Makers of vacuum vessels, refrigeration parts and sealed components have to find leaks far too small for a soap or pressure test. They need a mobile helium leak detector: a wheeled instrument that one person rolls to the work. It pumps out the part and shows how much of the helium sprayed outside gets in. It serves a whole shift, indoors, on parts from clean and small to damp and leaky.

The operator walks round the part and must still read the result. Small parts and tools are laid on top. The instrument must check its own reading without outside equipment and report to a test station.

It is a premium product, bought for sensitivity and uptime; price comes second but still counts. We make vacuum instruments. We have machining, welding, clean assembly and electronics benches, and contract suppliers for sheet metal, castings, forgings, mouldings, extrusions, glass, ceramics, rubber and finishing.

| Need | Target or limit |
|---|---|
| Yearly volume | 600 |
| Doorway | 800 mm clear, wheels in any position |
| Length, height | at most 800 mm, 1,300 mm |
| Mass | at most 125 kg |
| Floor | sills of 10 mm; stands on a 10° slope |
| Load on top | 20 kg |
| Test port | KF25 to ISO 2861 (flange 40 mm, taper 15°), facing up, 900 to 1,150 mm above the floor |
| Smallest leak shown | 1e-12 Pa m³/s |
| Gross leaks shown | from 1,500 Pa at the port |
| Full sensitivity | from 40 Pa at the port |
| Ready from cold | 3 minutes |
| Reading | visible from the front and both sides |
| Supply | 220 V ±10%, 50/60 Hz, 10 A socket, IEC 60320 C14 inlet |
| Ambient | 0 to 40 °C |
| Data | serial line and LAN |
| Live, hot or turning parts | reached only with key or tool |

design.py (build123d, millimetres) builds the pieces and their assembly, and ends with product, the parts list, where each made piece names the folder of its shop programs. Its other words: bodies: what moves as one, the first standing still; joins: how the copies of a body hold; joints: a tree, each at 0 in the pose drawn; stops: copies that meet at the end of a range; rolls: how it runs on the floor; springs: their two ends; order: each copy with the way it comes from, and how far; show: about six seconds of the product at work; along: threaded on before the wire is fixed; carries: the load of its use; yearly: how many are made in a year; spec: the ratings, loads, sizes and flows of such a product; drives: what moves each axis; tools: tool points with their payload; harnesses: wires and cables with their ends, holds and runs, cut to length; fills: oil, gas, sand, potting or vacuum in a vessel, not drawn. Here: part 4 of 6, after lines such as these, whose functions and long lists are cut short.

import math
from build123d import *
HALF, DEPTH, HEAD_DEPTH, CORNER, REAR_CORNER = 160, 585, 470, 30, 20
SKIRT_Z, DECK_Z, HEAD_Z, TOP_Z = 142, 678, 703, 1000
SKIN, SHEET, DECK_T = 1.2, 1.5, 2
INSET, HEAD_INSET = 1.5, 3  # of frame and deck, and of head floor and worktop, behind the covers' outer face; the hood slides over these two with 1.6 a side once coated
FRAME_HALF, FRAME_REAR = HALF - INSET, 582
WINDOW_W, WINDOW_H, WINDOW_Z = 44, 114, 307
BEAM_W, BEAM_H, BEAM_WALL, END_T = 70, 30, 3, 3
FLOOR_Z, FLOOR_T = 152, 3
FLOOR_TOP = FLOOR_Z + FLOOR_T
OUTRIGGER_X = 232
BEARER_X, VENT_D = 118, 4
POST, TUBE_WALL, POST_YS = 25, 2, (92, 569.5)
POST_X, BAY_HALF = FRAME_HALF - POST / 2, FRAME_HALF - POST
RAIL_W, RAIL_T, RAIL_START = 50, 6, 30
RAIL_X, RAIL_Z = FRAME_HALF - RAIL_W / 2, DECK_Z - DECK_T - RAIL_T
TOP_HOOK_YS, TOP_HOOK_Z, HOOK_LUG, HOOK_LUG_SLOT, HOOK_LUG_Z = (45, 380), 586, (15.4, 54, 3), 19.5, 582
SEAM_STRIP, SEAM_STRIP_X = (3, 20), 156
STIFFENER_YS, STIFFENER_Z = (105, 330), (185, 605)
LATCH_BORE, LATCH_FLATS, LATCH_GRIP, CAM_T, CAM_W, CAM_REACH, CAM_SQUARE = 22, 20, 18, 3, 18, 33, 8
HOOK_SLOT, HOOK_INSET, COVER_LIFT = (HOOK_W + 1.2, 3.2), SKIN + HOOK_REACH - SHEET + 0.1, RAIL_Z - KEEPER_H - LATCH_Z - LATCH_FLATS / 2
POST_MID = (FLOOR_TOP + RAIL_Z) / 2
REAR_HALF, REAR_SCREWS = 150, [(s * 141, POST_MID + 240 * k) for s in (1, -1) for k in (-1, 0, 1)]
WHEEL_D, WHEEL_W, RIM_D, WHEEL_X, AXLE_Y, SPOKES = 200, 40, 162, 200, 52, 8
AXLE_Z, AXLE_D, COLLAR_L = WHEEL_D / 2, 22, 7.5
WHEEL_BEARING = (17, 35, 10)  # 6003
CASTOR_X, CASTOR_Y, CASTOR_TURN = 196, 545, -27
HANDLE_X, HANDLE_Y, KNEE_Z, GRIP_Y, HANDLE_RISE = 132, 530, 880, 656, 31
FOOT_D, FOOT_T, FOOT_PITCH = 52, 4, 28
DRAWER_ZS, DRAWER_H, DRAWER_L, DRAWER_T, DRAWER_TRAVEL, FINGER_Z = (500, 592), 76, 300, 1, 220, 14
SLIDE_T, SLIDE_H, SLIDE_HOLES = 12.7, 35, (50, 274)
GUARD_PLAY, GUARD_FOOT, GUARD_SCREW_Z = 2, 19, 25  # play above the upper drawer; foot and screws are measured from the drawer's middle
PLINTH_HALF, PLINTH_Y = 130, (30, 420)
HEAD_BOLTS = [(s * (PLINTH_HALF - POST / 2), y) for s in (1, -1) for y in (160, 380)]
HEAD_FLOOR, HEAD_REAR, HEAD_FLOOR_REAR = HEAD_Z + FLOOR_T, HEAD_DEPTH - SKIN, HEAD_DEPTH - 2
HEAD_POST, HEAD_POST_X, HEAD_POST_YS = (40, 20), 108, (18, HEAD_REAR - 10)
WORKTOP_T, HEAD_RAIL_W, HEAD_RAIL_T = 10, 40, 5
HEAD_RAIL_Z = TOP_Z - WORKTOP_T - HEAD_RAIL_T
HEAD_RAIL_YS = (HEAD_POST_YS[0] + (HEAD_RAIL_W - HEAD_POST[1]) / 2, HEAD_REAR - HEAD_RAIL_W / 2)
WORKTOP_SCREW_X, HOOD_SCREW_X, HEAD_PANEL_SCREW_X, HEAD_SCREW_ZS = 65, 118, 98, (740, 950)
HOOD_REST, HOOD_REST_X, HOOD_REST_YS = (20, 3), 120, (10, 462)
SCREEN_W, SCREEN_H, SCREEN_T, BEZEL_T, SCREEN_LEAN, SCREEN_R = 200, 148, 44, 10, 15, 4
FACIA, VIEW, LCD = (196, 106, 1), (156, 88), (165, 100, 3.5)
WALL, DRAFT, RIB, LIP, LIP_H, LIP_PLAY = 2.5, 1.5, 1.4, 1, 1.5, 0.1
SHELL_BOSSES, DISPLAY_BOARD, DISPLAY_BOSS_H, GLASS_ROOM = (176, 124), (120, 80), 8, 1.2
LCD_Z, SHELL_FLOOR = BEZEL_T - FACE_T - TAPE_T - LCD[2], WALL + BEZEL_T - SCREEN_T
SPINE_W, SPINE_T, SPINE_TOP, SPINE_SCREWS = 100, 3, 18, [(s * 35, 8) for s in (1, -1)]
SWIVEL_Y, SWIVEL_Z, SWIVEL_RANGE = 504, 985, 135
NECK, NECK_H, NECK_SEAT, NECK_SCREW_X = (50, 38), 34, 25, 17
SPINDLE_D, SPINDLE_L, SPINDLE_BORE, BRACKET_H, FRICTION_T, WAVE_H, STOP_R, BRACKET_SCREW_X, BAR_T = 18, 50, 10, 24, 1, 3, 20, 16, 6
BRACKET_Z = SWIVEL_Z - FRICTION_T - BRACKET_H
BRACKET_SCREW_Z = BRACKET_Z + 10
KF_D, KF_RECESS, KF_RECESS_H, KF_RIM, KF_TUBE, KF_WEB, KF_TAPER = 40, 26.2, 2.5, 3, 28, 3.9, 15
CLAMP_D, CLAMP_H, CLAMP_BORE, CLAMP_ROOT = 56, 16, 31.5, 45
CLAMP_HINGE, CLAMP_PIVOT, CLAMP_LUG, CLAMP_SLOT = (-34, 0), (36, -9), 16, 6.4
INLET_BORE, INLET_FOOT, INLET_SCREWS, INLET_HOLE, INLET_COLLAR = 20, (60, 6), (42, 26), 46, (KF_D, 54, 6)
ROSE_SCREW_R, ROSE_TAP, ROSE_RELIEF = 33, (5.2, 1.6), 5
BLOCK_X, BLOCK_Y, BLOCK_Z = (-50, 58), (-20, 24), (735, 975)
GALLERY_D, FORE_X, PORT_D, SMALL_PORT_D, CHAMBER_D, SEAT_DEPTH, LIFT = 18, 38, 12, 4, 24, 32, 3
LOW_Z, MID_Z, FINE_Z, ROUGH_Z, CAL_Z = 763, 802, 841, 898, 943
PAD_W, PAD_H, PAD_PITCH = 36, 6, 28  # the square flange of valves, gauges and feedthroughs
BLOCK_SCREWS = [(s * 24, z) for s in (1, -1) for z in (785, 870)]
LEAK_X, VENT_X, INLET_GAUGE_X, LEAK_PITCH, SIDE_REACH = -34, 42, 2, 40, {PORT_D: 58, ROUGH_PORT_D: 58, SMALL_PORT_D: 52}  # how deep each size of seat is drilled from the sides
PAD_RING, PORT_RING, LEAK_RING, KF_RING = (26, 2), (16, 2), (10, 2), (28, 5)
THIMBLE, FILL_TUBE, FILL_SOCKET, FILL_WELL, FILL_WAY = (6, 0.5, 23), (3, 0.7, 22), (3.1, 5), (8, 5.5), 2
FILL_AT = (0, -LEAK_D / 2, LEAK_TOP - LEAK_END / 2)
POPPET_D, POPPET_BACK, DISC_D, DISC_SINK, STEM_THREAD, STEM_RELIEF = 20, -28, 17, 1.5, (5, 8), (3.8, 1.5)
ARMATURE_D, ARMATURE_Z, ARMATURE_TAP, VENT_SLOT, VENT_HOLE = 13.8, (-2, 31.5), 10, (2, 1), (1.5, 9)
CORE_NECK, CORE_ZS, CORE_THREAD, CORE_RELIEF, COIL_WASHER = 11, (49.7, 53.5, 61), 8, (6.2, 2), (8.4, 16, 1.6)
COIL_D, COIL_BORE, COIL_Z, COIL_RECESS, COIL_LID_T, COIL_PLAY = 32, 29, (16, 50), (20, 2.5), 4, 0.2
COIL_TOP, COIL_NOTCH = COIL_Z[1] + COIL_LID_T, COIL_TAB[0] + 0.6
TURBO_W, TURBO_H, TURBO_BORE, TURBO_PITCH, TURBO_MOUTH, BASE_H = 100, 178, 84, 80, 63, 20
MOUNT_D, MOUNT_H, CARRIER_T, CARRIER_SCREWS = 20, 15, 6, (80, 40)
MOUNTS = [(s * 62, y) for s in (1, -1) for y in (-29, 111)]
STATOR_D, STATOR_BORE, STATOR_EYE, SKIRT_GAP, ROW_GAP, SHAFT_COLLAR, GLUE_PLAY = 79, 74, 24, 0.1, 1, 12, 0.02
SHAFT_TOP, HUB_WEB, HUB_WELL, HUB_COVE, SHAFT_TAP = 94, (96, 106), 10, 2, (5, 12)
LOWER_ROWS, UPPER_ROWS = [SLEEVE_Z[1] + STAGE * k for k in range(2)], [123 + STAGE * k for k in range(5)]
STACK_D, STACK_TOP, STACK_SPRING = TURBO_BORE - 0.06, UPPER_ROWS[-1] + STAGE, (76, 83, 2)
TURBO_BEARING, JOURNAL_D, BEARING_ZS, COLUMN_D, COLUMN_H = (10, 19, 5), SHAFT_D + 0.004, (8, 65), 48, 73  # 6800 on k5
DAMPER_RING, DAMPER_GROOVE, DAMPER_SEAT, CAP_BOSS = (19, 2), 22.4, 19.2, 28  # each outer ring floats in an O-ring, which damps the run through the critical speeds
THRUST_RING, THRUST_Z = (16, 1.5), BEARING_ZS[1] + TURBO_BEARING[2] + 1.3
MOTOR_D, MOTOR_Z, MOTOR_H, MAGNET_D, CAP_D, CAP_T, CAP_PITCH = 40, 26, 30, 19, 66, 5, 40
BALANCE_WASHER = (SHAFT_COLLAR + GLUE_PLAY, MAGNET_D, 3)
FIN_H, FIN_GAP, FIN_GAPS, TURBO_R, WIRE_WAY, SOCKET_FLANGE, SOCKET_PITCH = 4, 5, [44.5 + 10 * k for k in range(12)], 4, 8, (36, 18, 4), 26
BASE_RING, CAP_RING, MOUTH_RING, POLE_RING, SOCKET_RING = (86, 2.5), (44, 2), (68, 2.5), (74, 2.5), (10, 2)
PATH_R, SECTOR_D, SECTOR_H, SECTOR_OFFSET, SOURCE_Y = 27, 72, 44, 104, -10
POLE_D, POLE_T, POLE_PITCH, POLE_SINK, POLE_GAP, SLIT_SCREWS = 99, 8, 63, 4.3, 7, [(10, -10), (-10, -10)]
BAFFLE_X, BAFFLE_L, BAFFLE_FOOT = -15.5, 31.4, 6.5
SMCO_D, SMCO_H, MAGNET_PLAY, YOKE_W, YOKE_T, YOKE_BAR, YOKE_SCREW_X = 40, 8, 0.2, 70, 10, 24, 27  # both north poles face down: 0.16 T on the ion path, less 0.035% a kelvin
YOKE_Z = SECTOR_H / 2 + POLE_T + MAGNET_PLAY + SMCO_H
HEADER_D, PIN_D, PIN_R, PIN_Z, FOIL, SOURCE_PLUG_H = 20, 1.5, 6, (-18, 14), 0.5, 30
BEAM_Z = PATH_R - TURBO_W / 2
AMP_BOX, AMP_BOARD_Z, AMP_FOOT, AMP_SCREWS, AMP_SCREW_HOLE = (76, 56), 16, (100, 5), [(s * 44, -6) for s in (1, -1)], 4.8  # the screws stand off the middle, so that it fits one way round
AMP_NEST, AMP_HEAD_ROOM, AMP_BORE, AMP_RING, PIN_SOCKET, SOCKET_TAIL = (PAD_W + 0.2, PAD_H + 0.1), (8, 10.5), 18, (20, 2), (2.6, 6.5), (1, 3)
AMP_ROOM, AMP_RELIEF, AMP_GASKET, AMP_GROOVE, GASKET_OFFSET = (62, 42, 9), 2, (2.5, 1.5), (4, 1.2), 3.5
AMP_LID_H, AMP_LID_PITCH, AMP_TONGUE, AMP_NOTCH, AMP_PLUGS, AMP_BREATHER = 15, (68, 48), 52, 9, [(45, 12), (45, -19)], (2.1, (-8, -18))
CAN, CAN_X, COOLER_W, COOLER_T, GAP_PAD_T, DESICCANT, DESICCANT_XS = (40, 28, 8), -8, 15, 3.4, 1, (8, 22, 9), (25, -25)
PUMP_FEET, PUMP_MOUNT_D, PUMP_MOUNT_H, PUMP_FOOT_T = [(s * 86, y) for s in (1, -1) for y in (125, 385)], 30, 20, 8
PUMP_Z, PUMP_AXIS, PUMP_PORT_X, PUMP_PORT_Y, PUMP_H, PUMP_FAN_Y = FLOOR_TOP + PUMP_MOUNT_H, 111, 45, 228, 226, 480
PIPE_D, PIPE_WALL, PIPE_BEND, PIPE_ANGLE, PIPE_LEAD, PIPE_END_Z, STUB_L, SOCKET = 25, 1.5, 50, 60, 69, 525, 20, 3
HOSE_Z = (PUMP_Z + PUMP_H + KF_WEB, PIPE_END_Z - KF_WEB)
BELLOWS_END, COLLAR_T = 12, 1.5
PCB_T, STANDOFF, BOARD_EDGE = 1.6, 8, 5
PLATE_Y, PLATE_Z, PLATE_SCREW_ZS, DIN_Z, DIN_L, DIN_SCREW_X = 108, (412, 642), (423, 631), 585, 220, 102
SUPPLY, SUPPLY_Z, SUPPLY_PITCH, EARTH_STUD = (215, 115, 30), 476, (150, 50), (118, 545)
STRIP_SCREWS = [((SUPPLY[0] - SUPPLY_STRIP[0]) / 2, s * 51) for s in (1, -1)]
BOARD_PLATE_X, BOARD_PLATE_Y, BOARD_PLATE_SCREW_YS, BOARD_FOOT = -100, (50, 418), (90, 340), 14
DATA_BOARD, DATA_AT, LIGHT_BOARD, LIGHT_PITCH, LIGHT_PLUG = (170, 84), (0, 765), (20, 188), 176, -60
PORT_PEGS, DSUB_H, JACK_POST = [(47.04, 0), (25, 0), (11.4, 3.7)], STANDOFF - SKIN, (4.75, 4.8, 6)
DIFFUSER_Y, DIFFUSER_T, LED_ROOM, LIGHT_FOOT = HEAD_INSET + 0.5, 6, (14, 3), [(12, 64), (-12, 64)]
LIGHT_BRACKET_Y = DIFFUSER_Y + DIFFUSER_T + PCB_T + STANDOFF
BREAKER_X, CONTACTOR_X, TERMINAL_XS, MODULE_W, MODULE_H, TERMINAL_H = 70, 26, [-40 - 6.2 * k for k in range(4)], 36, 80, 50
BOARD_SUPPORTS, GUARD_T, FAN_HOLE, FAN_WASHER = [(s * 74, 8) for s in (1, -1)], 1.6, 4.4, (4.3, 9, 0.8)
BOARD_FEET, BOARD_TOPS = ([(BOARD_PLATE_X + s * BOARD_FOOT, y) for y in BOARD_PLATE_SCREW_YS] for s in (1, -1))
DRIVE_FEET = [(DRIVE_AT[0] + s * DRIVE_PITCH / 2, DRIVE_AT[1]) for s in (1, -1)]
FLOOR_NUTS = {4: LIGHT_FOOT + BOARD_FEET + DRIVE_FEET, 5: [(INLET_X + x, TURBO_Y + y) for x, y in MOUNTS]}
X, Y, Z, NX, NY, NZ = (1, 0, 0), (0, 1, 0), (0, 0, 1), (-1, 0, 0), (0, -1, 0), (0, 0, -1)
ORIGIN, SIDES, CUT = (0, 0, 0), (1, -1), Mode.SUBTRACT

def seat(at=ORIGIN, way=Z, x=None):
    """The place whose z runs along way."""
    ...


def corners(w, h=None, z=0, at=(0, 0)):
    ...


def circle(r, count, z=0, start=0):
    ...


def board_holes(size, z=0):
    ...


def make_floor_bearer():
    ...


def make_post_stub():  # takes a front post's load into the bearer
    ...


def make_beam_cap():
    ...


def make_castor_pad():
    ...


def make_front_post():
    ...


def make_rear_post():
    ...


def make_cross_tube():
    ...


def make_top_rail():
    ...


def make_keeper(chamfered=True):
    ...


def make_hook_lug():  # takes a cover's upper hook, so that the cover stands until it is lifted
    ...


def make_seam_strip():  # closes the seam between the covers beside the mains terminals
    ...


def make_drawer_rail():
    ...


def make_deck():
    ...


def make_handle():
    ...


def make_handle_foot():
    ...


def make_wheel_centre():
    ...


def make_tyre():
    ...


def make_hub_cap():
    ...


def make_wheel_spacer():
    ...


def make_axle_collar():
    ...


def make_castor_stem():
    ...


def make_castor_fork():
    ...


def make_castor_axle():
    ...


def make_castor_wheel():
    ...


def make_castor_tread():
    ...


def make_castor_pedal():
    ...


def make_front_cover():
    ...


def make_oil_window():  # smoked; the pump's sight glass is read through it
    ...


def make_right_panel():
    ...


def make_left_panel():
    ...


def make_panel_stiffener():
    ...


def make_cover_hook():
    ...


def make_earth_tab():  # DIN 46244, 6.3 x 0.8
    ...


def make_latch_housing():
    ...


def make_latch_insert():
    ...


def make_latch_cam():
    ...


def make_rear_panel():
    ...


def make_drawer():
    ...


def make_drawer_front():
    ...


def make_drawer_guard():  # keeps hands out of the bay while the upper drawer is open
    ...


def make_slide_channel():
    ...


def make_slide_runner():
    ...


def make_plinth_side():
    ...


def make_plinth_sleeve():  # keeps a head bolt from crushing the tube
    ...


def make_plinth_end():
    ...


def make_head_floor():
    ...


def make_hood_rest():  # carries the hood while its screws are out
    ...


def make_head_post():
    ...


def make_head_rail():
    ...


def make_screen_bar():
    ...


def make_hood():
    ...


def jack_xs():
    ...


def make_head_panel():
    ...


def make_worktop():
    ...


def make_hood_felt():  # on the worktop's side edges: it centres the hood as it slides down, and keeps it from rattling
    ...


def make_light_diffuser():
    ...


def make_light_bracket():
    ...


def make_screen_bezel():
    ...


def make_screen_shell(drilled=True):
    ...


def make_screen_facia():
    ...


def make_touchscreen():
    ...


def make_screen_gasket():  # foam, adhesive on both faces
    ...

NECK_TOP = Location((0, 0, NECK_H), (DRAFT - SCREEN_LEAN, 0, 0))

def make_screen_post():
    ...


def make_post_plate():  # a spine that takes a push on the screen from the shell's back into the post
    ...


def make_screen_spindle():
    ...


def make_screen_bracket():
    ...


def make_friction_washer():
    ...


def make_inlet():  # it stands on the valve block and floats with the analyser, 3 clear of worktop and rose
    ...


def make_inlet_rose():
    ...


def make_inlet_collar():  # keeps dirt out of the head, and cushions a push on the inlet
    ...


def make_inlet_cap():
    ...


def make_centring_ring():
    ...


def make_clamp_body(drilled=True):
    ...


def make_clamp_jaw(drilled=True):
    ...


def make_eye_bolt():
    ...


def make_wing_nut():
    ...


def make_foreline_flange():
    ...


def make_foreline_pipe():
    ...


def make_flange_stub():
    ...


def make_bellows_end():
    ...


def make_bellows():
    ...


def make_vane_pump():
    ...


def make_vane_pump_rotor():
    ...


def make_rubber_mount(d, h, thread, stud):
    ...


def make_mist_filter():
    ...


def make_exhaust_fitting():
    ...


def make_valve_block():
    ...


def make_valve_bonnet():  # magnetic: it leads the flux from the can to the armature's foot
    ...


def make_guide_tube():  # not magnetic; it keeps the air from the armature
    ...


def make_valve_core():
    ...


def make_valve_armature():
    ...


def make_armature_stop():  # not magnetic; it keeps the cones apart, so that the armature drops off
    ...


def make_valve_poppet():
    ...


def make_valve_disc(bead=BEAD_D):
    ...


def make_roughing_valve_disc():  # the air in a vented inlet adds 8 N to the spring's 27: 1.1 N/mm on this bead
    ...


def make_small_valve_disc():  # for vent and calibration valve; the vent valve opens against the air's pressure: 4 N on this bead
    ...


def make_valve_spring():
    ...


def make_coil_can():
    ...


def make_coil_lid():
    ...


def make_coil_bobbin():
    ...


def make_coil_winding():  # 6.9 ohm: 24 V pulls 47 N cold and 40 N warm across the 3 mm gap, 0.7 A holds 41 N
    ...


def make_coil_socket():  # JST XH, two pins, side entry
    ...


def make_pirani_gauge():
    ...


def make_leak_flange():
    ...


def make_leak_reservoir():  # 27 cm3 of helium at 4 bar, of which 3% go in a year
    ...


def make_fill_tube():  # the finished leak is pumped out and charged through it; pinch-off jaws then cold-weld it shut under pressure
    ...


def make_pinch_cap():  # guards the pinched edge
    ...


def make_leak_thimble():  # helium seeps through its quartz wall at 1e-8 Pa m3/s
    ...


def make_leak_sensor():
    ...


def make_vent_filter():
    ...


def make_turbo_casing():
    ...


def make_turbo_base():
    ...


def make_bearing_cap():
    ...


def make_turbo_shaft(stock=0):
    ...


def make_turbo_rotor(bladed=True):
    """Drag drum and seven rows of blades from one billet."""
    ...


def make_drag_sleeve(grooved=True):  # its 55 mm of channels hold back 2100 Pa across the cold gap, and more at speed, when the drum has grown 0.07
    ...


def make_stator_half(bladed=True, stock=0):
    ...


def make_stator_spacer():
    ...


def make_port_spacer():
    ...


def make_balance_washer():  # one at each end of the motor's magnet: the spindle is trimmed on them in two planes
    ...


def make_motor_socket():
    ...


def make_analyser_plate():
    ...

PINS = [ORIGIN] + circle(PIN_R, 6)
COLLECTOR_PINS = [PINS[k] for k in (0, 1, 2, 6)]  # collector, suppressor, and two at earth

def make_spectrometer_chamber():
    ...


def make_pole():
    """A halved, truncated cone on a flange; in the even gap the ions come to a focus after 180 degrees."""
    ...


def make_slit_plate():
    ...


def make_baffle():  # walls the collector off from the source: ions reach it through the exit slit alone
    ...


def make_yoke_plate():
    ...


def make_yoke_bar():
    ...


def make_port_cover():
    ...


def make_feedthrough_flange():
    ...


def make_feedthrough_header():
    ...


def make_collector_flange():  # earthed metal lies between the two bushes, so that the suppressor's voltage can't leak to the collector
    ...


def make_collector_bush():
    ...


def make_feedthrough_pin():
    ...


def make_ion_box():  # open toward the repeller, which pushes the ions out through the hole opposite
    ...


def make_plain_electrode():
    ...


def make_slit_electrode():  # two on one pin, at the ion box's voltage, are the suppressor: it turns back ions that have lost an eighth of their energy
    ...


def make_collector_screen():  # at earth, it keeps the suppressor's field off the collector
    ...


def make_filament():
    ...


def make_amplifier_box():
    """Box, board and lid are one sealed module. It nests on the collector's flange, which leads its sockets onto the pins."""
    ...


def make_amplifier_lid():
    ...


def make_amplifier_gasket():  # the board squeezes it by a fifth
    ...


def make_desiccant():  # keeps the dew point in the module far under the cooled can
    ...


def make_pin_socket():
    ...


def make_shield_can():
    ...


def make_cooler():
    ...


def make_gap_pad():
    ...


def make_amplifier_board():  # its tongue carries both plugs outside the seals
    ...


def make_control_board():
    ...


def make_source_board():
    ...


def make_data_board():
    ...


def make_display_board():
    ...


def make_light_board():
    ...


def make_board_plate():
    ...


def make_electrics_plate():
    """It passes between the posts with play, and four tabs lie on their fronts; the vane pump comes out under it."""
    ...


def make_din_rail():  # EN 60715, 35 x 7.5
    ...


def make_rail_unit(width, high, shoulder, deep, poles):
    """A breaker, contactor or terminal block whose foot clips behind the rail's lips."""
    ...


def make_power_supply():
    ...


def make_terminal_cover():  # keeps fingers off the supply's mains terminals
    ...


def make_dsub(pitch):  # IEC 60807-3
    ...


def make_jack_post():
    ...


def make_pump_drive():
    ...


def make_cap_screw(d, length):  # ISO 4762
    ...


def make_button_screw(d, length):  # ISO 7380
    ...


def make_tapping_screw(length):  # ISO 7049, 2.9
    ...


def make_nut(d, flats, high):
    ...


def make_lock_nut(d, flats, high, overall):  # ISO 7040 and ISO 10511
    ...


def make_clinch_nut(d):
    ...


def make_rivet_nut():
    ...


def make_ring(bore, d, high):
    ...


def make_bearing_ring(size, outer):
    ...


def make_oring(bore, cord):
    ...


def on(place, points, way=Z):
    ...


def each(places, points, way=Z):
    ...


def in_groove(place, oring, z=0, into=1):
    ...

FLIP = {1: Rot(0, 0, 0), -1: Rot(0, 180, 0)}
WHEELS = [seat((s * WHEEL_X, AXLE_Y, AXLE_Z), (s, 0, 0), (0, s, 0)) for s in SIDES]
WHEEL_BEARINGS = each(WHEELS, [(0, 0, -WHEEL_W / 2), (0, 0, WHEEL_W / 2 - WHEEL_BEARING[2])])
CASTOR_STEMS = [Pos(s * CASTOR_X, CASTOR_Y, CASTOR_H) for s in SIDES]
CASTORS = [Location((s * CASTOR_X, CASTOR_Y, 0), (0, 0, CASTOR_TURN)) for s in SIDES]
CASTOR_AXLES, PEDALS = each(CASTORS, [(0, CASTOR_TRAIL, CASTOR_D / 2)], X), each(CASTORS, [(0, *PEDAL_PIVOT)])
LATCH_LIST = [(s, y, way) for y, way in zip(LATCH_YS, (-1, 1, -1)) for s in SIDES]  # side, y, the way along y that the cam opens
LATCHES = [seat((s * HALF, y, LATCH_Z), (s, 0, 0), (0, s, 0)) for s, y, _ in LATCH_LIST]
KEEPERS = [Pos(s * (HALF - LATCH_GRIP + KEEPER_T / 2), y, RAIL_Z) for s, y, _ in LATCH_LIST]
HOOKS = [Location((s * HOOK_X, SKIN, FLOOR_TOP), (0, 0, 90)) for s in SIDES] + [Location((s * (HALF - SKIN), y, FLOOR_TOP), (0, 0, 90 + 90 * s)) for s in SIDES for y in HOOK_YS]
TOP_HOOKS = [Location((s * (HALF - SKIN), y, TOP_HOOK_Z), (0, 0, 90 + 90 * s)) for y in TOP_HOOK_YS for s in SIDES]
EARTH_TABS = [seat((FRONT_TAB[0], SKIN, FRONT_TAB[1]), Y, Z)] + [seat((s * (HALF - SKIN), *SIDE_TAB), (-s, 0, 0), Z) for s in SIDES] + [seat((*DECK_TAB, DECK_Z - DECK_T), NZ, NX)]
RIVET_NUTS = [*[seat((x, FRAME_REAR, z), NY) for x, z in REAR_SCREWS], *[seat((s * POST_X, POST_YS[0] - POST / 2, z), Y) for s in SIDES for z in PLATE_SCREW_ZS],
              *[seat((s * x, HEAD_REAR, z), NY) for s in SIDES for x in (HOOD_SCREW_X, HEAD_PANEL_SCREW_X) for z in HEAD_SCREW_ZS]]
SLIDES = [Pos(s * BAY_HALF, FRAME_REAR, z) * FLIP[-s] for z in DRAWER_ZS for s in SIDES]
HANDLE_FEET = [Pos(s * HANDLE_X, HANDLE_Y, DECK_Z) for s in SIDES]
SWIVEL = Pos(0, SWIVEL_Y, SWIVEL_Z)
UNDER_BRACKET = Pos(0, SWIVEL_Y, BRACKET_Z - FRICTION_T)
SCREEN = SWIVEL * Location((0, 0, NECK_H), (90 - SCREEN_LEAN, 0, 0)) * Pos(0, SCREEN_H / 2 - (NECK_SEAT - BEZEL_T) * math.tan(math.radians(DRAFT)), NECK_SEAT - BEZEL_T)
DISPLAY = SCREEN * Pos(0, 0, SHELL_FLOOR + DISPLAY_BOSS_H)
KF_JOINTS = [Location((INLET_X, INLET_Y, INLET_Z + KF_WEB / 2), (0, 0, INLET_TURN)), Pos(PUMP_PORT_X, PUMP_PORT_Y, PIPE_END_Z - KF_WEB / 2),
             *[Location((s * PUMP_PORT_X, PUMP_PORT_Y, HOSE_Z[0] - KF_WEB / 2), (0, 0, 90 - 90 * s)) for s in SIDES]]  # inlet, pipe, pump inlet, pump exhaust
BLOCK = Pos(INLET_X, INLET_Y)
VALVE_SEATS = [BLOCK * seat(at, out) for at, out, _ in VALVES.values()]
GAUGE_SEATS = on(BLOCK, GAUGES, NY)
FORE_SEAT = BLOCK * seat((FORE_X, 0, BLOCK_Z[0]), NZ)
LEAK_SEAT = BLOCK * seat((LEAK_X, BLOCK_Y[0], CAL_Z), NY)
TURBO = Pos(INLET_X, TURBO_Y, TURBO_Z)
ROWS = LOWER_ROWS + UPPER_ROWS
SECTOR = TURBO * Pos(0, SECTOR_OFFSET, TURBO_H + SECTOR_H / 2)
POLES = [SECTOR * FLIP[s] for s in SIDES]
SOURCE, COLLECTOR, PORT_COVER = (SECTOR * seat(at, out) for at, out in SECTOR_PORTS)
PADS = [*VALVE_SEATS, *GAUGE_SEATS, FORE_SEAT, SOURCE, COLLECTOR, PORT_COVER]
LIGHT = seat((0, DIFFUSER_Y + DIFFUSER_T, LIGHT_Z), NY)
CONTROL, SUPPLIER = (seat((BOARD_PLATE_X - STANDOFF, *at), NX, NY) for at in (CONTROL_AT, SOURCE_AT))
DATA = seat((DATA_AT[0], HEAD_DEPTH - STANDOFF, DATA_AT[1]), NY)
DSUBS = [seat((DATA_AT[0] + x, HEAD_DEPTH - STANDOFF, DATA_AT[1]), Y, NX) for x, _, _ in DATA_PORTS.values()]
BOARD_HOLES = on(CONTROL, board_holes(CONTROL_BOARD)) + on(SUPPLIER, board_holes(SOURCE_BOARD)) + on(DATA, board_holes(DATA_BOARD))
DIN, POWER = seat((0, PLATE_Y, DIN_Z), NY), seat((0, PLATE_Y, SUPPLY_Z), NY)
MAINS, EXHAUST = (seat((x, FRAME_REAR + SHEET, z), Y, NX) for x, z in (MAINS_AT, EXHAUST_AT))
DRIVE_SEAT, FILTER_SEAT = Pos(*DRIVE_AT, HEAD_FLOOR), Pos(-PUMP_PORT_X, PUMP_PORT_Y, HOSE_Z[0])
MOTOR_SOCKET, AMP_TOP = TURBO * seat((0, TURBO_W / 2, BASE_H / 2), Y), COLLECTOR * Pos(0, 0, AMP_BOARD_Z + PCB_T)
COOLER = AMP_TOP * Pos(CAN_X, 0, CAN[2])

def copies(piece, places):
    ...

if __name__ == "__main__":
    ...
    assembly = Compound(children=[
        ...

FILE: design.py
        *copies(make_beam_cap(), [Pos(s * (OUTRIGGER_X - END_T / 2), CASTOR_Y, FLOOR_Z - BEAM_H / 2) for s in SIDES]),  # Beam cap
        *copies(make_floor_bearer(), [Pos(s * BEARER_X, 0, FLOOR_Z - POST / 2) for s in SIDES]),  # Floor bearer
        *copies(make_post_stub(), [Pos(s * (BEARER_X + POST), POST_YS[0], FLOOR_Z - POST / 2) for s in SIDES]),  # Post stub
        *copies(make_castor_pad(), each(CASTOR_STEMS, [(0, 0, BEAM_WALL)])),  # Castor pad
        *copies(make_front_post(), [Pos(s * POST_X, POST_YS[0], FLOOR_TOP) for s in SIDES]),  # Front post
        *copies(make_rear_post(), [Pos(s * POST_X, POST_YS[1], POST_MID) * FLIP[s] for s in SIDES]),  # Rear post
        *copies(make_cross_tube(), [Pos(0, y, RAIL_Z - POST / 2) for y in POST_YS]),  # Cross tube
        *copies(make_drawer_rail(), [Pos(s * (BAY_HALF + 2), 0, z) for z in DRAWER_ZS for s in SIDES]),  # Drawer rail
        *copies(make_top_rail(), [Pos(s * RAIL_X, 0, RAIL_Z + RAIL_T / 2) * FLIP[s] for s in SIDES]),  # Top rail
        *copies(make_keeper(), KEEPERS),  # Keeper
        *copies(make_hook_lug(), [Pos(s * (HALF - HOOK_INSET), y, HOOK_LUG_Z) for y in TOP_HOOK_YS for s in SIDES]),  # Hook lug
        *copies(make_seam_strip(), [Pos(s * SEAM_STRIP_X, POST_YS[0] - (POST + SEAM_STRIP[1]) / 2, FLOOR_TOP) for s in SIDES]),  # Seam strip
        *copies(make_rivet_nut(), RIVET_NUTS),  # Rivet nut
        Pos(0, 0, DECK_Z - DECK_T) * make_deck(),  # Deck-1
        Pos(0, HANDLE_Y, DECK_Z + FOOT_T) * make_handle(),  # Handle-1
        *copies(make_handle_foot(), HANDLE_FEET),  # Handle foot
        *copies(make_cap_screw(5, 12), each(HANDLE_FEET, corners(FOOT_PITCH, z=FOOT_T))),  # Handle screw

        *copies(make_wheel_centre(), WHEELS),  # Wheel centre
        *copies(make_tyre(), WHEELS),  # Tyre
        *copies(make_hub_cap(), each(WHEELS, [(0, 0, WHEEL_W / 2)])),  # Hub cap
        *copies(make_bearing_ring(WHEEL_BEARING, False), WHEEL_BEARINGS),  # Wheel bearing inner
        *copies(make_bearing_ring(WHEEL_BEARING, True), WHEEL_BEARINGS),  # Wheel bearing outer
        *copies(make_wheel_spacer(), WHEELS),  # Wheel spacer
        *copies(make_axle_collar(), each(WHEELS, [(0, 0, WHEEL_W / 2)])),  # Axle collar
        *copies(make_cap_screw(10, 25), each(WHEELS, [(0, 0, WHEEL_W / 2 + COLLAR_L)])),  # Axle screw
        *copies(make_castor_stem(), CASTOR_STEMS),  # Castor stem
        *copies(make_castor_fork(), CASTORS),  # Castor fork
        *copies(make_castor_wheel(), CASTOR_AXLES),  # Castor wheel
        *copies(make_castor_tread(), CASTOR_AXLES),  # Castor tread
        *copies(make_castor_pedal(), PEDALS),  # Castor pedal
        *copies(make_castor_axle(), CASTOR_AXLES),  # Castor axle

        Pos(0, 0, SKIRT_Z) * make_front_cover(),  # Front cover-1
        Pos(0, SKIN, WINDOW_Z) * make_oil_window(),  # Oil window-1
        Pos(0, 0, SKIRT_Z) * make_right_panel(),  # Right panel-1
        Pos(0, 0, SKIRT_Z) * make_left_panel(),  # Left panel-1
        *copies(make_cover_hook(), HOOKS + TOP_HOOKS),  # Cover hook
        *copies(make_earth_tab(), EARTH_TABS),  # Earth tab
        *copies(make_panel_stiffener(), [Pos(s * (HALF - SKIN), y, sum(STIFFENER_Z) / 2) * FLIP[-s] for s in SIDES for y in STIFFENER_YS]),  # Panel stiffener
        *copies(make_latch_housing(), [place * Rot(0, 0, 45 - 45 * s * way) for place, (s, _, way) in zip(LATCHES, LATCH_LIST)]),  # Latch housing
        *copies(make_latch_insert(), LATCHES),  # Latch insert
        *copies(make_nut(LATCH_BORE, 27, 4), [place * Rot(0, 0, 30) for place in each(LATCHES, [(0, 0, -SKIN)], NZ)]),  # Latch nut
        *copies(make_latch_cam(), each(LATCHES, [(0, 0, -LATCH_GRIP)])),  # Latch cam
        *copies(make_button_screw(6, 12), each(LATCHES, [(0, 0, -LATCH_GRIP - CAM_T)], NZ)),  # Cam screw
        Pos(0, FRAME_REAR, 0) * make_rear_panel(),  # Rear panel-1
        *copies(make_button_screw(4, 10), [seat((x, FRAME_REAR + SHEET, z), Y) for x, z in REAR_SCREWS]),  # Rear panel screw
        *copies(make_drawer(), [Pos(0, FRAME_REAR, z) for z in DRAWER_ZS]),  # Drawer

        *copies(make_drawer_front(), [Pos(0, FRAME_REAR + SHEET, z) for z in DRAWER_ZS]),  # Drawer front
        Pos(0, FRAME_REAR, DRAWER_ZS[1]) * make_drawer_guard(),  # Drawer guard-1
        *copies(make_button_screw(4, 6), [seat((s * (BAY_HALF - SHEET), FRAME_REAR - y, DRAWER_ZS[1] + GUARD_SCREW_Z), (-s, 0, 0)) for s in SIDES for y in SLIDE_HOLES]),  # Guard screw
        *copies(make_slide_channel(), SLIDES),  # Slide channel
        *copies(make_slide_runner(), SLIDES),  # Slide runner
        *copies(make_button_screw(4, 8), each(SLIDES, [(-4, -y, 0) for y in SLIDE_HOLES], NX)),  # Slide screw
        *copies(make_button_screw(4, 6), each(SLIDES, [(SLIDE_T + DRAWER_T, -y, 0) for y in SLIDE_HOLES], X)),  # Drawer screw

        *copies(make_plinth_side(), [Pos(s * (PLINTH_HALF - POST / 2), sum(PLINTH_Y) / 2, DECK_Z + POST / 2) * FLIP[s] for s in SIDES]),  # Plinth side
        *copies(make_plinth_end(), [Location((0, y + s * POST / 2, DECK_Z + POST / 2), (0, 0, -90 * s)) for s, y in zip(SIDES, PLINTH_Y)]),  # Plinth end
        *copies(make_plinth_sleeve(), on(Pos(0, 0, DECK_Z), HEAD_BOLTS)),  # Plinth sleeve
        Pos(0, 0, HEAD_Z) * make_head_floor(),  # Head floor-1
        *copies(make_hood_rest(), [Pos(s * HOOD_REST_X, y, HEAD_Z) for s in SIDES for y in HOOD_REST_YS]),  # Hood rest
        *copies(make_clinch_nut(4), on(Pos(0, 0, HEAD_Z), FLOOR_NUTS[4], NZ)),  # Floor nut
        *copies(make_clinch_nut(5), on(Pos(0, 0, HEAD_Z), FLOOR_NUTS[5], NZ)),  # Analyser mount nut
        *copies(make_head_post(), [Pos(s * HEAD_POST_X, y, HEAD_FLOOR) for y in HEAD_POST_YS for s in SIDES]),  # Head post
        *copies(make_head_rail(), [Pos(0, y, HEAD_RAIL_Z) for y in HEAD_RAIL_YS]),  # Head rail
        Pos(0, HEAD_REAR, BRACKET_SCREW_Z) * make_screen_bar(),  # Screen bar-1
        *copies(make_cap_screw(6, 40), on(Pos(0, 0, HEAD_FLOOR), HEAD_BOLTS)),  # Head bolt
        Pos(0, 0, HEAD_Z) * make_hood(),  # Hood-1
        *copies(make_button_screw(4, 10), [seat((s * HOOD_SCREW_X, HEAD_DEPTH, z), Y) for s in SIDES for z in HEAD_SCREW_ZS]),  # Hood screw
        Pos(0, HEAD_REAR, 0) * make_head_panel(),  # Head panel-1
        *copies(make_button_screw(4, 10), [seat((s * HEAD_PANEL_SCREW_X, HEAD_DEPTH, z), Y) for s in SIDES for z in HEAD_SCREW_ZS]),  # Head panel screw
        Pos(0, 0, TOP_Z - WORKTOP_T) * make_worktop(),  # Worktop-1
        *copies(make_hood_felt(), [seat((s * (HALF - HEAD_INSET), (CORNER + HEAD_DEPTH - REAR_CORNER) / 2, TOP_Z - WORKTOP_T / 2), (s, 0, 0)) for s in SIDES]),  # Hood felt
        *copies(make_cap_screw(4, 10), [seat((s * WORKTOP_SCREW_X, y, HEAD_RAIL_Z), NZ) for s in SIDES for y in HEAD_RAIL_YS]),  # Worktop screw
        LIGHT * make_light_diffuser(),  # Light diffuser-1
        LIGHT * Pos(0, 0, -PCB_T) * make_light_board(),  # Light board-1
        Pos(0, LIGHT_BRACKET_Y, HEAD_FLOOR) * make_light_bracket(),  # Light bracket-1
        *copies(make_ring(3, 4.2, STANDOFF), on(LIGHT, [(0, s * LIGHT_PITCH / 2, -PCB_T - STANDOFF) for s in SIDES])),  # Light standoff
        *copies(make_button_screw(3, 10), on(LIGHT, [(0, s * LIGHT_PITCH / 2, DIFFUSER_T - 3) for s in SIDES])),  # Diffuser screw
        *copies(make_button_screw(4, 8), on(Pos(0, 0, HEAD_FLOOR + SHEET), LIGHT_FOOT)),  # Light bracket screw

        SCREEN * make_screen_bezel(),  # Screen bezel-1
        SCREEN * make_screen_shell(),  # Screen shell-1
        SCREEN * Pos(0, 0, BEZEL_T - FACIA[2]) * make_screen_facia(),  # Screen facia-1
        SCREEN * Pos(0, 0, LCD_Z) * make_touchscreen(),  # Touchscreen-1
        SCREEN * Pos(0, 0, LCD_Z + LCD[2]) * make_screen_gasket(),  # Screen gasket-1
        DISPLAY * make_display_board(),  # Display board-1
        *copies(make_tapping_screw(9.5), on(DISPLAY, board_holes(DISPLAY_BOARD, PCB_T))),  # Display board screw
        *copies(make_tapping_screw(9.5), on(SCREEN, corners(*SHELL_BOSSES, -WALL), NZ)),  # Shell screw
        SWIVEL * make_screen_post(),  # Screen post-1
        SCREEN * make_post_plate(),  # Post plate-1
        *copies(make_button_screw(3, 6), on(SCREEN * Pos(0, 0, SHELL_FLOOR - WALL), SPINE_SCREWS, NZ)),  # Spine screw
        *copies(make_button_screw(4, 12), on(SWIVEL * NECK_TOP, [(s * NECK_SCREW_X, 0, WALL + SPINE_T) for s in SIDES])),  # Post screw
        SWIVEL * make_screen_spindle(),  # Screen spindle-1
        SWIVEL * Pos(STOP_R, 0, -5) * make_ring(0, 5, 12),  # Stop pin-1
        Pos(0, SWIVEL_Y, BRACKET_Z) * make_screen_bracket(),  # Screen bracket-1
        *copies(make_cap_screw(5, 16), [seat((s * BRACKET_SCREW_X, HEAD_REAR - BAR_T, BRACKET_SCREW_Z), NY) for s in SIDES]),  # Bracket screw
        *copies(make_friction_washer(), [SWIVEL * Pos(0, 0, -FRICTION_T), UNDER_BRACKET]),  # Friction washer
        UNDER_BRACKET * Pos(0, 0, -WAVE_H) * make_ring(17, 28, WAVE_H),  # Wave washer-1
        UNDER_BRACKET * Pos(0, 0, -WAVE_H - 3) * make_ring(17, 30, 3),  # Spindle washer-1
        *copies(make_nut(16, 24, 8), on(UNDER_BRACKET, [(0, 0, -WAVE_H - 3 - 8 * k) for k in (1, 2)])),  # Spindle nut

        BLOCK * Pos(0, 0, TOP_Z) * make_inlet(),  # Inlet-1
        in_groove(BLOCK, PAD_RING, BLOCK_Z[1], -1) * make_oring(*PAD_RING),  # Inlet seal-1
        *copies(make_cap_screw(4, 12), on(BLOCK, corners(*INLET_SCREWS, BLOCK_Z[1] + INLET_FOOT[1]))),  # Inlet screw
        BLOCK * Pos(0, 0, TOP_Z - INLET_COLLAR[2]) * make_inlet_collar(),  # Inlet collar-1
        BLOCK * Pos(0, 0, TOP_Z) * make_inlet_rose(),  # Inlet rose-1
        *copies(make_cap_screw(4, 10), on(BLOCK, circle(ROSE_SCREW_R, 3, TOP_Z - WORKTOP_T + 4), NZ)),  # Rose screw
        KF_JOINTS[0] * Pos(0, 0, KF_WEB / 2) * make_inlet_cap(),  # Inlet cap-1
        KF_JOINTS[0] * make_ring(0, 24, 0.5),  # Inlet mesh-1
        *copies(make_centring_ring(), KF_JOINTS),  # Centring ring
        *copies(make_oring(*KF_RING), KF_JOINTS),  # Flange seal
        *copies(make_clamp_body(), KF_JOINTS),  # Clamp body
        *copies(make_clamp_jaw(), KF_JOINTS),  # Clamp jaw
        *copies(make_ring(0, 4, CLAMP_H), each(KF_JOINTS, [(*CLAMP_HINGE, -CLAMP_H / 2)])),  # Jaw pin
        *copies(make_ring(0, 4, CLAMP_H), each(KF_JOINTS, [(*CLAMP_PIVOT, -CLAMP_H / 2)])),  # Bolt pin
        *copies(make_eye_bolt(), each(KF_JOINTS, [CLAMP_PIVOT])),  # Eye bolt
        *copies(make_wing_nut(), each(KF_JOINTS, [(CLAMP_PIVOT[0], CLAMP_LUG)], Y)),  # Wing nut

        FORE_SEAT * make_foreline_flange(),  # Foreline flange-1
        BLOCK * Pos(FORE_X, 0, BLOCK_Z[0] - PAD_H + SOCKET) * make_foreline_pipe(),  # Foreline pipe-1
        Pos(PUMP_PORT_X, PUMP_PORT_Y, PIPE_END_Z) * make_flange_stub(),  # Flange stub-1
        *copies(make_bellows_end(), [seat((PUMP_PORT_X, PUMP_PORT_Y, z), way) for z, way in zip(HOSE_Z, (Z, NZ))]),  # Bellows end
        Pos(PUMP_PORT_X, PUMP_PORT_Y, HOSE_Z[0] + BELLOWS_END) * make_bellows(),  # Bellows-1
        Pos(0, 0, PUMP_Z) * make_vane_pump(),  # Vane pump-1
        seat((0, PUMP_FAN_Y, PUMP_Z + PUMP_AXIS), Y) * make_vane_pump_rotor(),  # Vane pump rotor-1
        *copies(make_rubber_mount(PUMP_MOUNT_D, PUMP_MOUNT_H, 8, 14), on(Pos(0, 0, FLOOR_TOP), PUMP_FEET)),  # Pump mount
        *copies(make_lock_nut(8, 13, 6.8, 9.2), on(Pos(0, 0, FLOOR_Z), PUMP_FEET, NZ)),  # Pump mount nut
        *copies(make_cap_screw(8, 16), on(Pos(0, 0, PUMP_Z + PUMP_FOOT_T), PUMP_FEET)),  # Pump screw
        FILTER_SEAT * make_mist_filter(),  # Mist filter-1
        EXHAUST * make_exhaust_fitting(),  # Exhaust fitting-1
        EXHAUST * seat((0, 0, -SHEET), NZ) * make_nut(16, 24, 8),  # Exhaust nut-1

        BLOCK * Pos(0, 0, BLOCK_Z[0]) * make_valve_block(),  # Valve block-1
        *copies(make_cap_screw(5, 45), on(BLOCK, [(x, BLOCK_Y[0] + 6.5, z) for x, z in BLOCK_SCREWS], NY)),  # Block screw
        *copies(make_oring(*PORT_RING), [in_groove(BLOCK * seat((0, BLOCK_Y[1], z), NY), PORT_RING) for z in (LOW_Z, MID_Z, FINE_Z)]),  # Port seal
        *copies(make_oring(*PAD_RING), [in_groove(place, PAD_RING) for place in PADS]),  # Face seal
        *copies(make_cap_screw(4, 12), each(PADS, corners(PAD_PITCH, z=PAD_H))),  # Flange screw
        *copies(make_valve_bonnet(), VALVE_SEATS),  # Valve bonnet
        *copies(make_valve_poppet(), VALVE_SEATS),  # Valve poppet
        VALVE_SEATS[0] * Pos(0, 0, -SEAT_DEPTH) * make_roughing_valve_disc(),  # Roughing valve disc-1
        *copies(make_valve_disc(), each(VALVE_SEATS[1:4], [(0, 0, -SEAT_DEPTH)])),  # Valve disc
        *copies(make_small_valve_disc(), each(VALVE_SEATS[4:], [(0, 0, -SEAT_DEPTH)])),  # Small valve disc
        *copies(make_valve_spring(), each(VALVE_SEATS, [(0, 0, POPPET_BACK)])),  # Valve spring
        *copies(make_guide_tube(), VALVE_SEATS),  # Guide tube
        *copies(make_valve_core(), VALVE_SEATS),  # Valve core
        *copies(make_valve_armature(), VALVE_SEATS),  # Valve armature
        *copies(make_armature_stop(), each(VALVE_SEATS, [(0, 0, ARMATURE_Z[1])])),  # Armature stop
        *copies(make_coil_can(), VALVE_SEATS),  # Coil can
        *copies(make_coil_bobbin(), VALVE_SEATS),  # Coil bobbin
        *copies(make_coil_winding(), VALVE_SEATS),  # Coil winding
        *copies(make_coil_socket(), each(VALVE_SEATS, [(0, 0, COIL_Z[1])])),  # Coil socket
        *copies(make_coil_lid(), each(VALVE_SEATS, [(0, 0, COIL_Z[1])])),  # Coil lid
        *copies(make_ring(*COIL_WASHER), each(VALVE_SEATS, [(0, 0, COIL_TOP)])),  # Coil washer
        *copies(make_nut(CORE_THREAD, 13, 4), each(VALVE_SEATS, [(0, 0, COIL_TOP + COIL_WASHER[2])])),  # Coil nut
        *copies(make_pirani_gauge(), GAUGE_SEATS),  # Pirani gauge
        LEAK_SEAT * make_leak_flange(),  # Leak flange-1
        LEAK_SEAT * make_leak_reservoir(),  # Leak reservoir-1
        LEAK_SEAT * Pos(0, 0, 1) * make_leak_thimble(),  # Leak thimble-1
        LEAK_SEAT * seat(FILL_AT, NY) * Pos(0, 0, -FILL_SOCKET[1]) * make_fill_tube(),  # Fill tube-1
        LEAK_SEAT * seat(FILL_AT, NY) * Pos(0, 0, 1) * make_pinch_cap(),  # Pinch cap-1
        LEAK_SEAT * make_leak_sensor(),  # Leak sensor-1
        in_groove(LEAK_SEAT, LEAK_RING) * make_oring(*LEAK_RING),  # Leak seal-1
        *copies(make_cap_screw(4, 12), on(LEAK_SEAT, [(0, s * LEAK_PITCH / 2, PAD_H) for s in SIDES])),  # Leak screw
        BLOCK * seat((VENT_X, BLOCK_Y[0], CAL_Z), NY) * make_vent_filter(),  # Vent filter-1

        TURBO * make_turbo_casing(),  # Turbo casing-1
        TURBO * make_turbo_base(),  # Turbo base-1
        in_groove(TURBO, BASE_RING, BASE_H, -1) * make_oring(*BASE_RING),  # Base seal-1
        *copies(make_cap_screw(5, 25), on(TURBO, corners(TURBO_PITCH, z=5.5), NZ)),  # Casing screw
        TURBO * make_bearing_cap(),  # Bearing cap-1
        in_groove(TURBO, CAP_RING, 0, -1) * make_oring(*CAP_RING),  # Cap seal-1
        *copies(make_cap_screw(4, 12), on(TURBO, corners(CAP_PITCH, z=-CAP_T), NZ)),  # Bearing cap screw
        TURBO * make_turbo_shaft(),  # Turbo shaft-1
        *copies(make_bearing_ring(TURBO_BEARING, False), on(TURBO, [(0, 0, z) for z in BEARING_ZS])),  # Turbo bearing inner
        *copies(make_bearing_ring(TURBO_BEARING, True), on(TURBO, [(0, 0, z) for z in BEARING_ZS])),  # Turbo bearing outer
        *copies(make_oring(*DAMPER_RING), on(TURBO, [(0, 0, z + TURBO_BEARING[2] / 2) for z in BEARING_ZS])),  # Damper ring
        TURBO * Pos(0, 0, (BEARING_ZS[1] + TURBO_BEARING[2] + THRUST_Z) / 2) * make_oring(*THRUST_RING),  # Thrust ring-1
        TURBO * Pos(0, 0, BEARING_ZS[0] - 1) * make_ring(15, 18.8, 1),  # Preload washer-1
        TURBO * Pos(0, 0, MOTOR_Z) * make_ring(MAGNET_D + 1, MOTOR_D - 0.04, MOTOR_H),  # Turbo motor stator-1
        TURBO * Pos(0, 0, MOTOR_Z) * make_ring(SHAFT_COLLAR + GLUE_PLAY, MAGNET_D, MOTOR_H),  # Turbo motor rotor-1
        MOTOR_SOCKET * make_motor_socket(),  # Motor socket-1
        in_groove(MOTOR_SOCKET, SOCKET_RING) * make_oring(*SOCKET_RING),  # Socket seal-1
        *copies(make_cap_screw(3, 10), on(MOTOR_SOCKET, [(s * SOCKET_PITCH / 2, 0, SOCKET_FLANGE[2]) for s in SIDES])),  # Socket screw
        TURBO * make_turbo_rotor(),  # Turbo rotor-1
        TURBO * Pos(0, 0, HUB_WEB[1]) * make_cap_screw(SHAFT_TAP[0], 20),  # Rotor screw-1
        TURBO * make_drag_sleeve(),  # Drag sleeve-1
        *copies(make_balance_washer(), on(TURBO, [(0, 0, MOTOR_Z - BALANCE_WASHER[2]), (0, 0, MOTOR_Z + MOTOR_H)])),  # Balance washer
        *copies(make_stator_half(), [TURBO * Location((0, 0, z), (0, 0, angle)) for z in ROWS for angle in (0, 180)]),  # Stator half
        *copies(make_stator_spacer(), on(TURBO, [(0, 0, z) for z in LOWER_ROWS[:-1] + UPPER_ROWS])),  # Stator spacer
        TURBO * Pos(0, 0, LOWER_ROWS[-1]) * make_port_spacer(),  # Port spacer-1
        TURBO * Pos(0, 0, STACK_TOP) * make_ring(*STACK_SPRING),  # Stack spring-1
        in_groove(TURBO, MOUTH_RING, TURBO_H, -1) * make_oring(*MOUTH_RING),  # Mouth seal-1
        TURBO * Pos(0, 0, -CARRIER_T) * make_analyser_plate(),  # Analyser plate-1
        *copies(make_cap_screw(5, 16), on(TURBO, corners(*CARRIER_SCREWS, -CARRIER_T), NZ)),  # Analyser screw
        *copies(make_rubber_mount(MOUNT_D, MOUNT_H, 5, 8), on(TURBO * Pos(0, 0, -CARRIER_T - MOUNT_H), MOUNTS)),  # Analyser mount
        *copies(make_cap_screw(5, 12), on(TURBO, MOUNTS)),  # Mount screw

        SECTOR * make_spectrometer_chamber(),  # Spectrometer chamber-1
        *copies(make_cap_screw(5, 55), on(TURBO, corners(TURBO_PITCH, z=TURBO_H + SECTOR_H))),  # Chamber screw
        *copies(make_pole(), POLES),  # Pole
        *copies(make_oring(*POLE_RING), [in_groove(place, POLE_RING, -SECTOR_H / 2, -1) for place in POLES]),  # Pole seal
        *copies(make_cap_screw(4, 12), each(POLES, corners(POLE_PITCH, z=POLE_SINK - SECTOR_H / 2 - POLE_T), NZ)),  # Pole screw
        *copies(make_ring(0, SMCO_D, SMCO_H), each(POLES, [(0, 0, -YOKE_Z)])),  # Magnet
        *copies(make_yoke_plate(), each(POLES, [(0, 0, -YOKE_Z - YOKE_T)])),  # Yoke plate
        SECTOR * Pos(0, TURBO_W / 2, 0) * make_yoke_bar(),  # Yoke bar-1
        *copies(make_cap_screw(5, 20), each(POLES, [(s * YOKE_SCREW_X, (TURBO_W + YOKE_BAR) / 2, -YOKE_Z - YOKE_T) for s in SIDES], NZ)),  # Yoke plate screw
        *copies(make_cap_screw(5, 35), on(SECTOR, [(s * YOKE_SCREW_X, TURBO_W / 2 + YOKE_BAR, 0) for s in SIDES], Y)),  # Yoke screw
        SECTOR * make_slit_plate(),  # Slit plate-1
        SECTOR * Pos(BAFFLE_X, -FOIL) * make_baffle(),  # Baffle-1
        *copies(make_cap_screw(3, 6), on(SECTOR, [(x, -FOIL, z) for x, z in SLIT_SCREWS], NY)),  # Slit screw
        PORT_COVER * make_port_cover(),  # Port cover-1
        SOURCE * make_feedthrough_flange(),  # Feedthrough flange-1
        SOURCE * make_feedthrough_header(),  # Feedthrough header-1
        COLLECTOR * make_collector_flange(),  # Collector flange-1
        *copies(make_collector_bush(), on(COLLECTOR, COLLECTOR_PINS[:2])),  # Collector bush
        *copies(make_feedthrough_pin(), on(SOURCE, PINS) + on(COLLECTOR, COLLECTOR_PINS)),  # Feedthrough pin
        SOURCE * make_ion_box(),  # Ion box-1
        SOURCE * Pos(PIN_D / 2 - PIN_R, 0, BEAM_Z) * make_plain_electrode(),  # Repeller-1
        SOURCE * Pos(PIN_D / 2 + PIN_R, 0, BEAM_Z) * make_slit_electrode(),  # Extractor-1
        *copies(make_filament(), on(SOURCE, [(0, s * PINS[2][1], PIN_Z[0]) for s in SIDES])),  # Filament
        COLLECTOR * Pos(-PIN_D / 2 - FOIL, 0, BEAM_Z) * make_plain_electrode(),  # Collector-1
        COLLECTOR * Pos(COLLECTOR_PINS[2][0] - PIN_D / 2 - FOIL, 0, BEAM_Z) * make_collector_screen(),  # Collector screen-1
        *copies(make_slit_electrode(), on(COLLECTOR, [(PIN_R + x, 0, BEAM_Z) for x in (-PIN_D / 2 - FOIL, PIN_D / 2)])),  # Suppressor
        COLLECTOR * make_amplifier_box(),  # Amplifier box-1
        in_groove(COLLECTOR, AMP_RING, AMP_NEST[1]) * make_oring(*AMP_RING),  # Amplifier seal-1
        *copies(make_cap_screw(4, 12), on(COLLECTOR * Pos(0, 0, AMP_FOOT[1]), AMP_SCREWS)),  # Amplifier screw
        *copies(make_desiccant(), on(COLLECTOR, [(x, 0, AMP_BOARD_Z - AMP_RELIEF - DESICCANT[2]) for x in DESICCANT_XS])),  # Desiccant
        *copies(make_amplifier_gasket(), [COLLECTOR * Pos(0, 0, AMP_BOARD_Z - AMP_GROOVE[1]), AMP_TOP * seat((0, 0, AMP_GROOVE[1]), NZ)]),  # Amplifier gasket
        COLLECTOR * Pos(0, 0, AMP_BOARD_Z) * make_amplifier_board(),  # Amplifier board-1
        *copies(make_pin_socket(), on(COLLECTOR * Pos(0, 0, AMP_BOARD_Z), COLLECTOR_PINS)),  # Pin socket
        AMP_TOP * Pos(CAN_X, 0) * make_shield_can(),  # Shield can-1
        COOLER * make_cooler(),  # Cooler-1
        COOLER * Pos(0, 0, COOLER_T) * make_gap_pad(),  # Gap pad-1
        AMP_TOP * make_amplifier_lid(),  # Amplifier lid-1
        *copies(make_cap_screw(3, 25), on(AMP_TOP, corners(*AMP_LID_PITCH, AMP_LID_H))),  # Amplifier lid screw

        Pos(BOARD_PLATE_X, 0, HEAD_FLOOR) * make_board_plate(),  # Board plate-1
        *copies(make_button_screw(4, 8), on(Pos(0, 0, HEAD_FLOOR + SHEET), BOARD_FEET)),  # Board plate screw
        *copies(make_button_screw(4, 6), on(Pos(0, 0, TOP_Z - WORKTOP_T - SHEET), BOARD_TOPS, NZ)),  # Board plate top screw
        CONTROL * make_control_board(),  # Control board-1
        SUPPLIER * make_source_board(),  # Source board-1
        DATA * Pos(0, 0, PCB_T) * FLIP[-1] * make_data_board(),  # Data board-1
        DSUBS[0] * make_dsub(PORT_PEGS[0][0]),  # Signal socket-1
        DSUBS[1] * make_dsub(PORT_PEGS[1][0]),  # Serial socket-1
        *copies(make_jack_post(), [seat((x, HEAD_DEPTH, DATA_AT[1]), Y) for x in jack_xs()]),  # Jack post
        *copies(make_ring(3, 4.2, STANDOFF), each(BOARD_HOLES, [(0, 0, -STANDOFF)])),  # Board standoff
        *copies(make_ring(0, 8, STANDOFF - SHEET), on(CONTROL, BOARD_SUPPORTS, NZ)),  # Board support
        *copies(make_button_screw(3, 6), each(BOARD_HOLES, [(0, 0, PCB_T)])),  # Board screw
        DRIVE_SEAT * make_pump_drive(),  # Turbo drive-1
        *copies(make_button_screw(4, 8), on(Pos(0, 0, HEAD_FLOOR + 2), DRIVE_FEET)),  # Drive screw
        Pos(0, PLATE_Y, 0) * make_electrics_plate(),  # Electrics plate-1

        *copies(make_button_screw(4, 10), [seat((s * POST_X, POST_YS[0] - POST / 2 - SHEET, z), NY) for s in SIDES for z in PLATE_SCREW_ZS]),  # Electrics plate screw
        POWER * make_power_supply(),  # Power supply-1
        *copies(make_button_screw(4, 6), on(POWER, corners(*SUPPLY_PITCH, -SHEET), NZ)),  # Supply screw
        POWER * make_terminal_cover(),  # Terminal cover-1
        *copies(make_button_screw(3, 6), on(POWER * Pos(0, 0, SUPPLY[2] + SHEET), STRIP_SCREWS)),  # Terminal cover screw
        DIN * make_din_rail(),  # Mounting rail-1
        *copies(make_clinch_nut(4), on(DIN, [(s * DIN_SCREW_X, 0, -SHEET) for s in SIDES], NZ)),  # Rail nut
        *copies(make_button_screw(4, 8), on(DIN, [(s * DIN_SCREW_X, 0, 1) for s in SIDES])),  # Rail screw
        DIN * Pos(BREAKER_X, 0, 0) * make_rail_unit(MODULE_W, MODULE_H, 48, 72, 2),  # Breaker-1
        DIN * Pos(CONTACTOR_X, 0, 0) * make_rail_unit(MODULE_W, MODULE_H, 46, 66, 3),  # Contactor-1
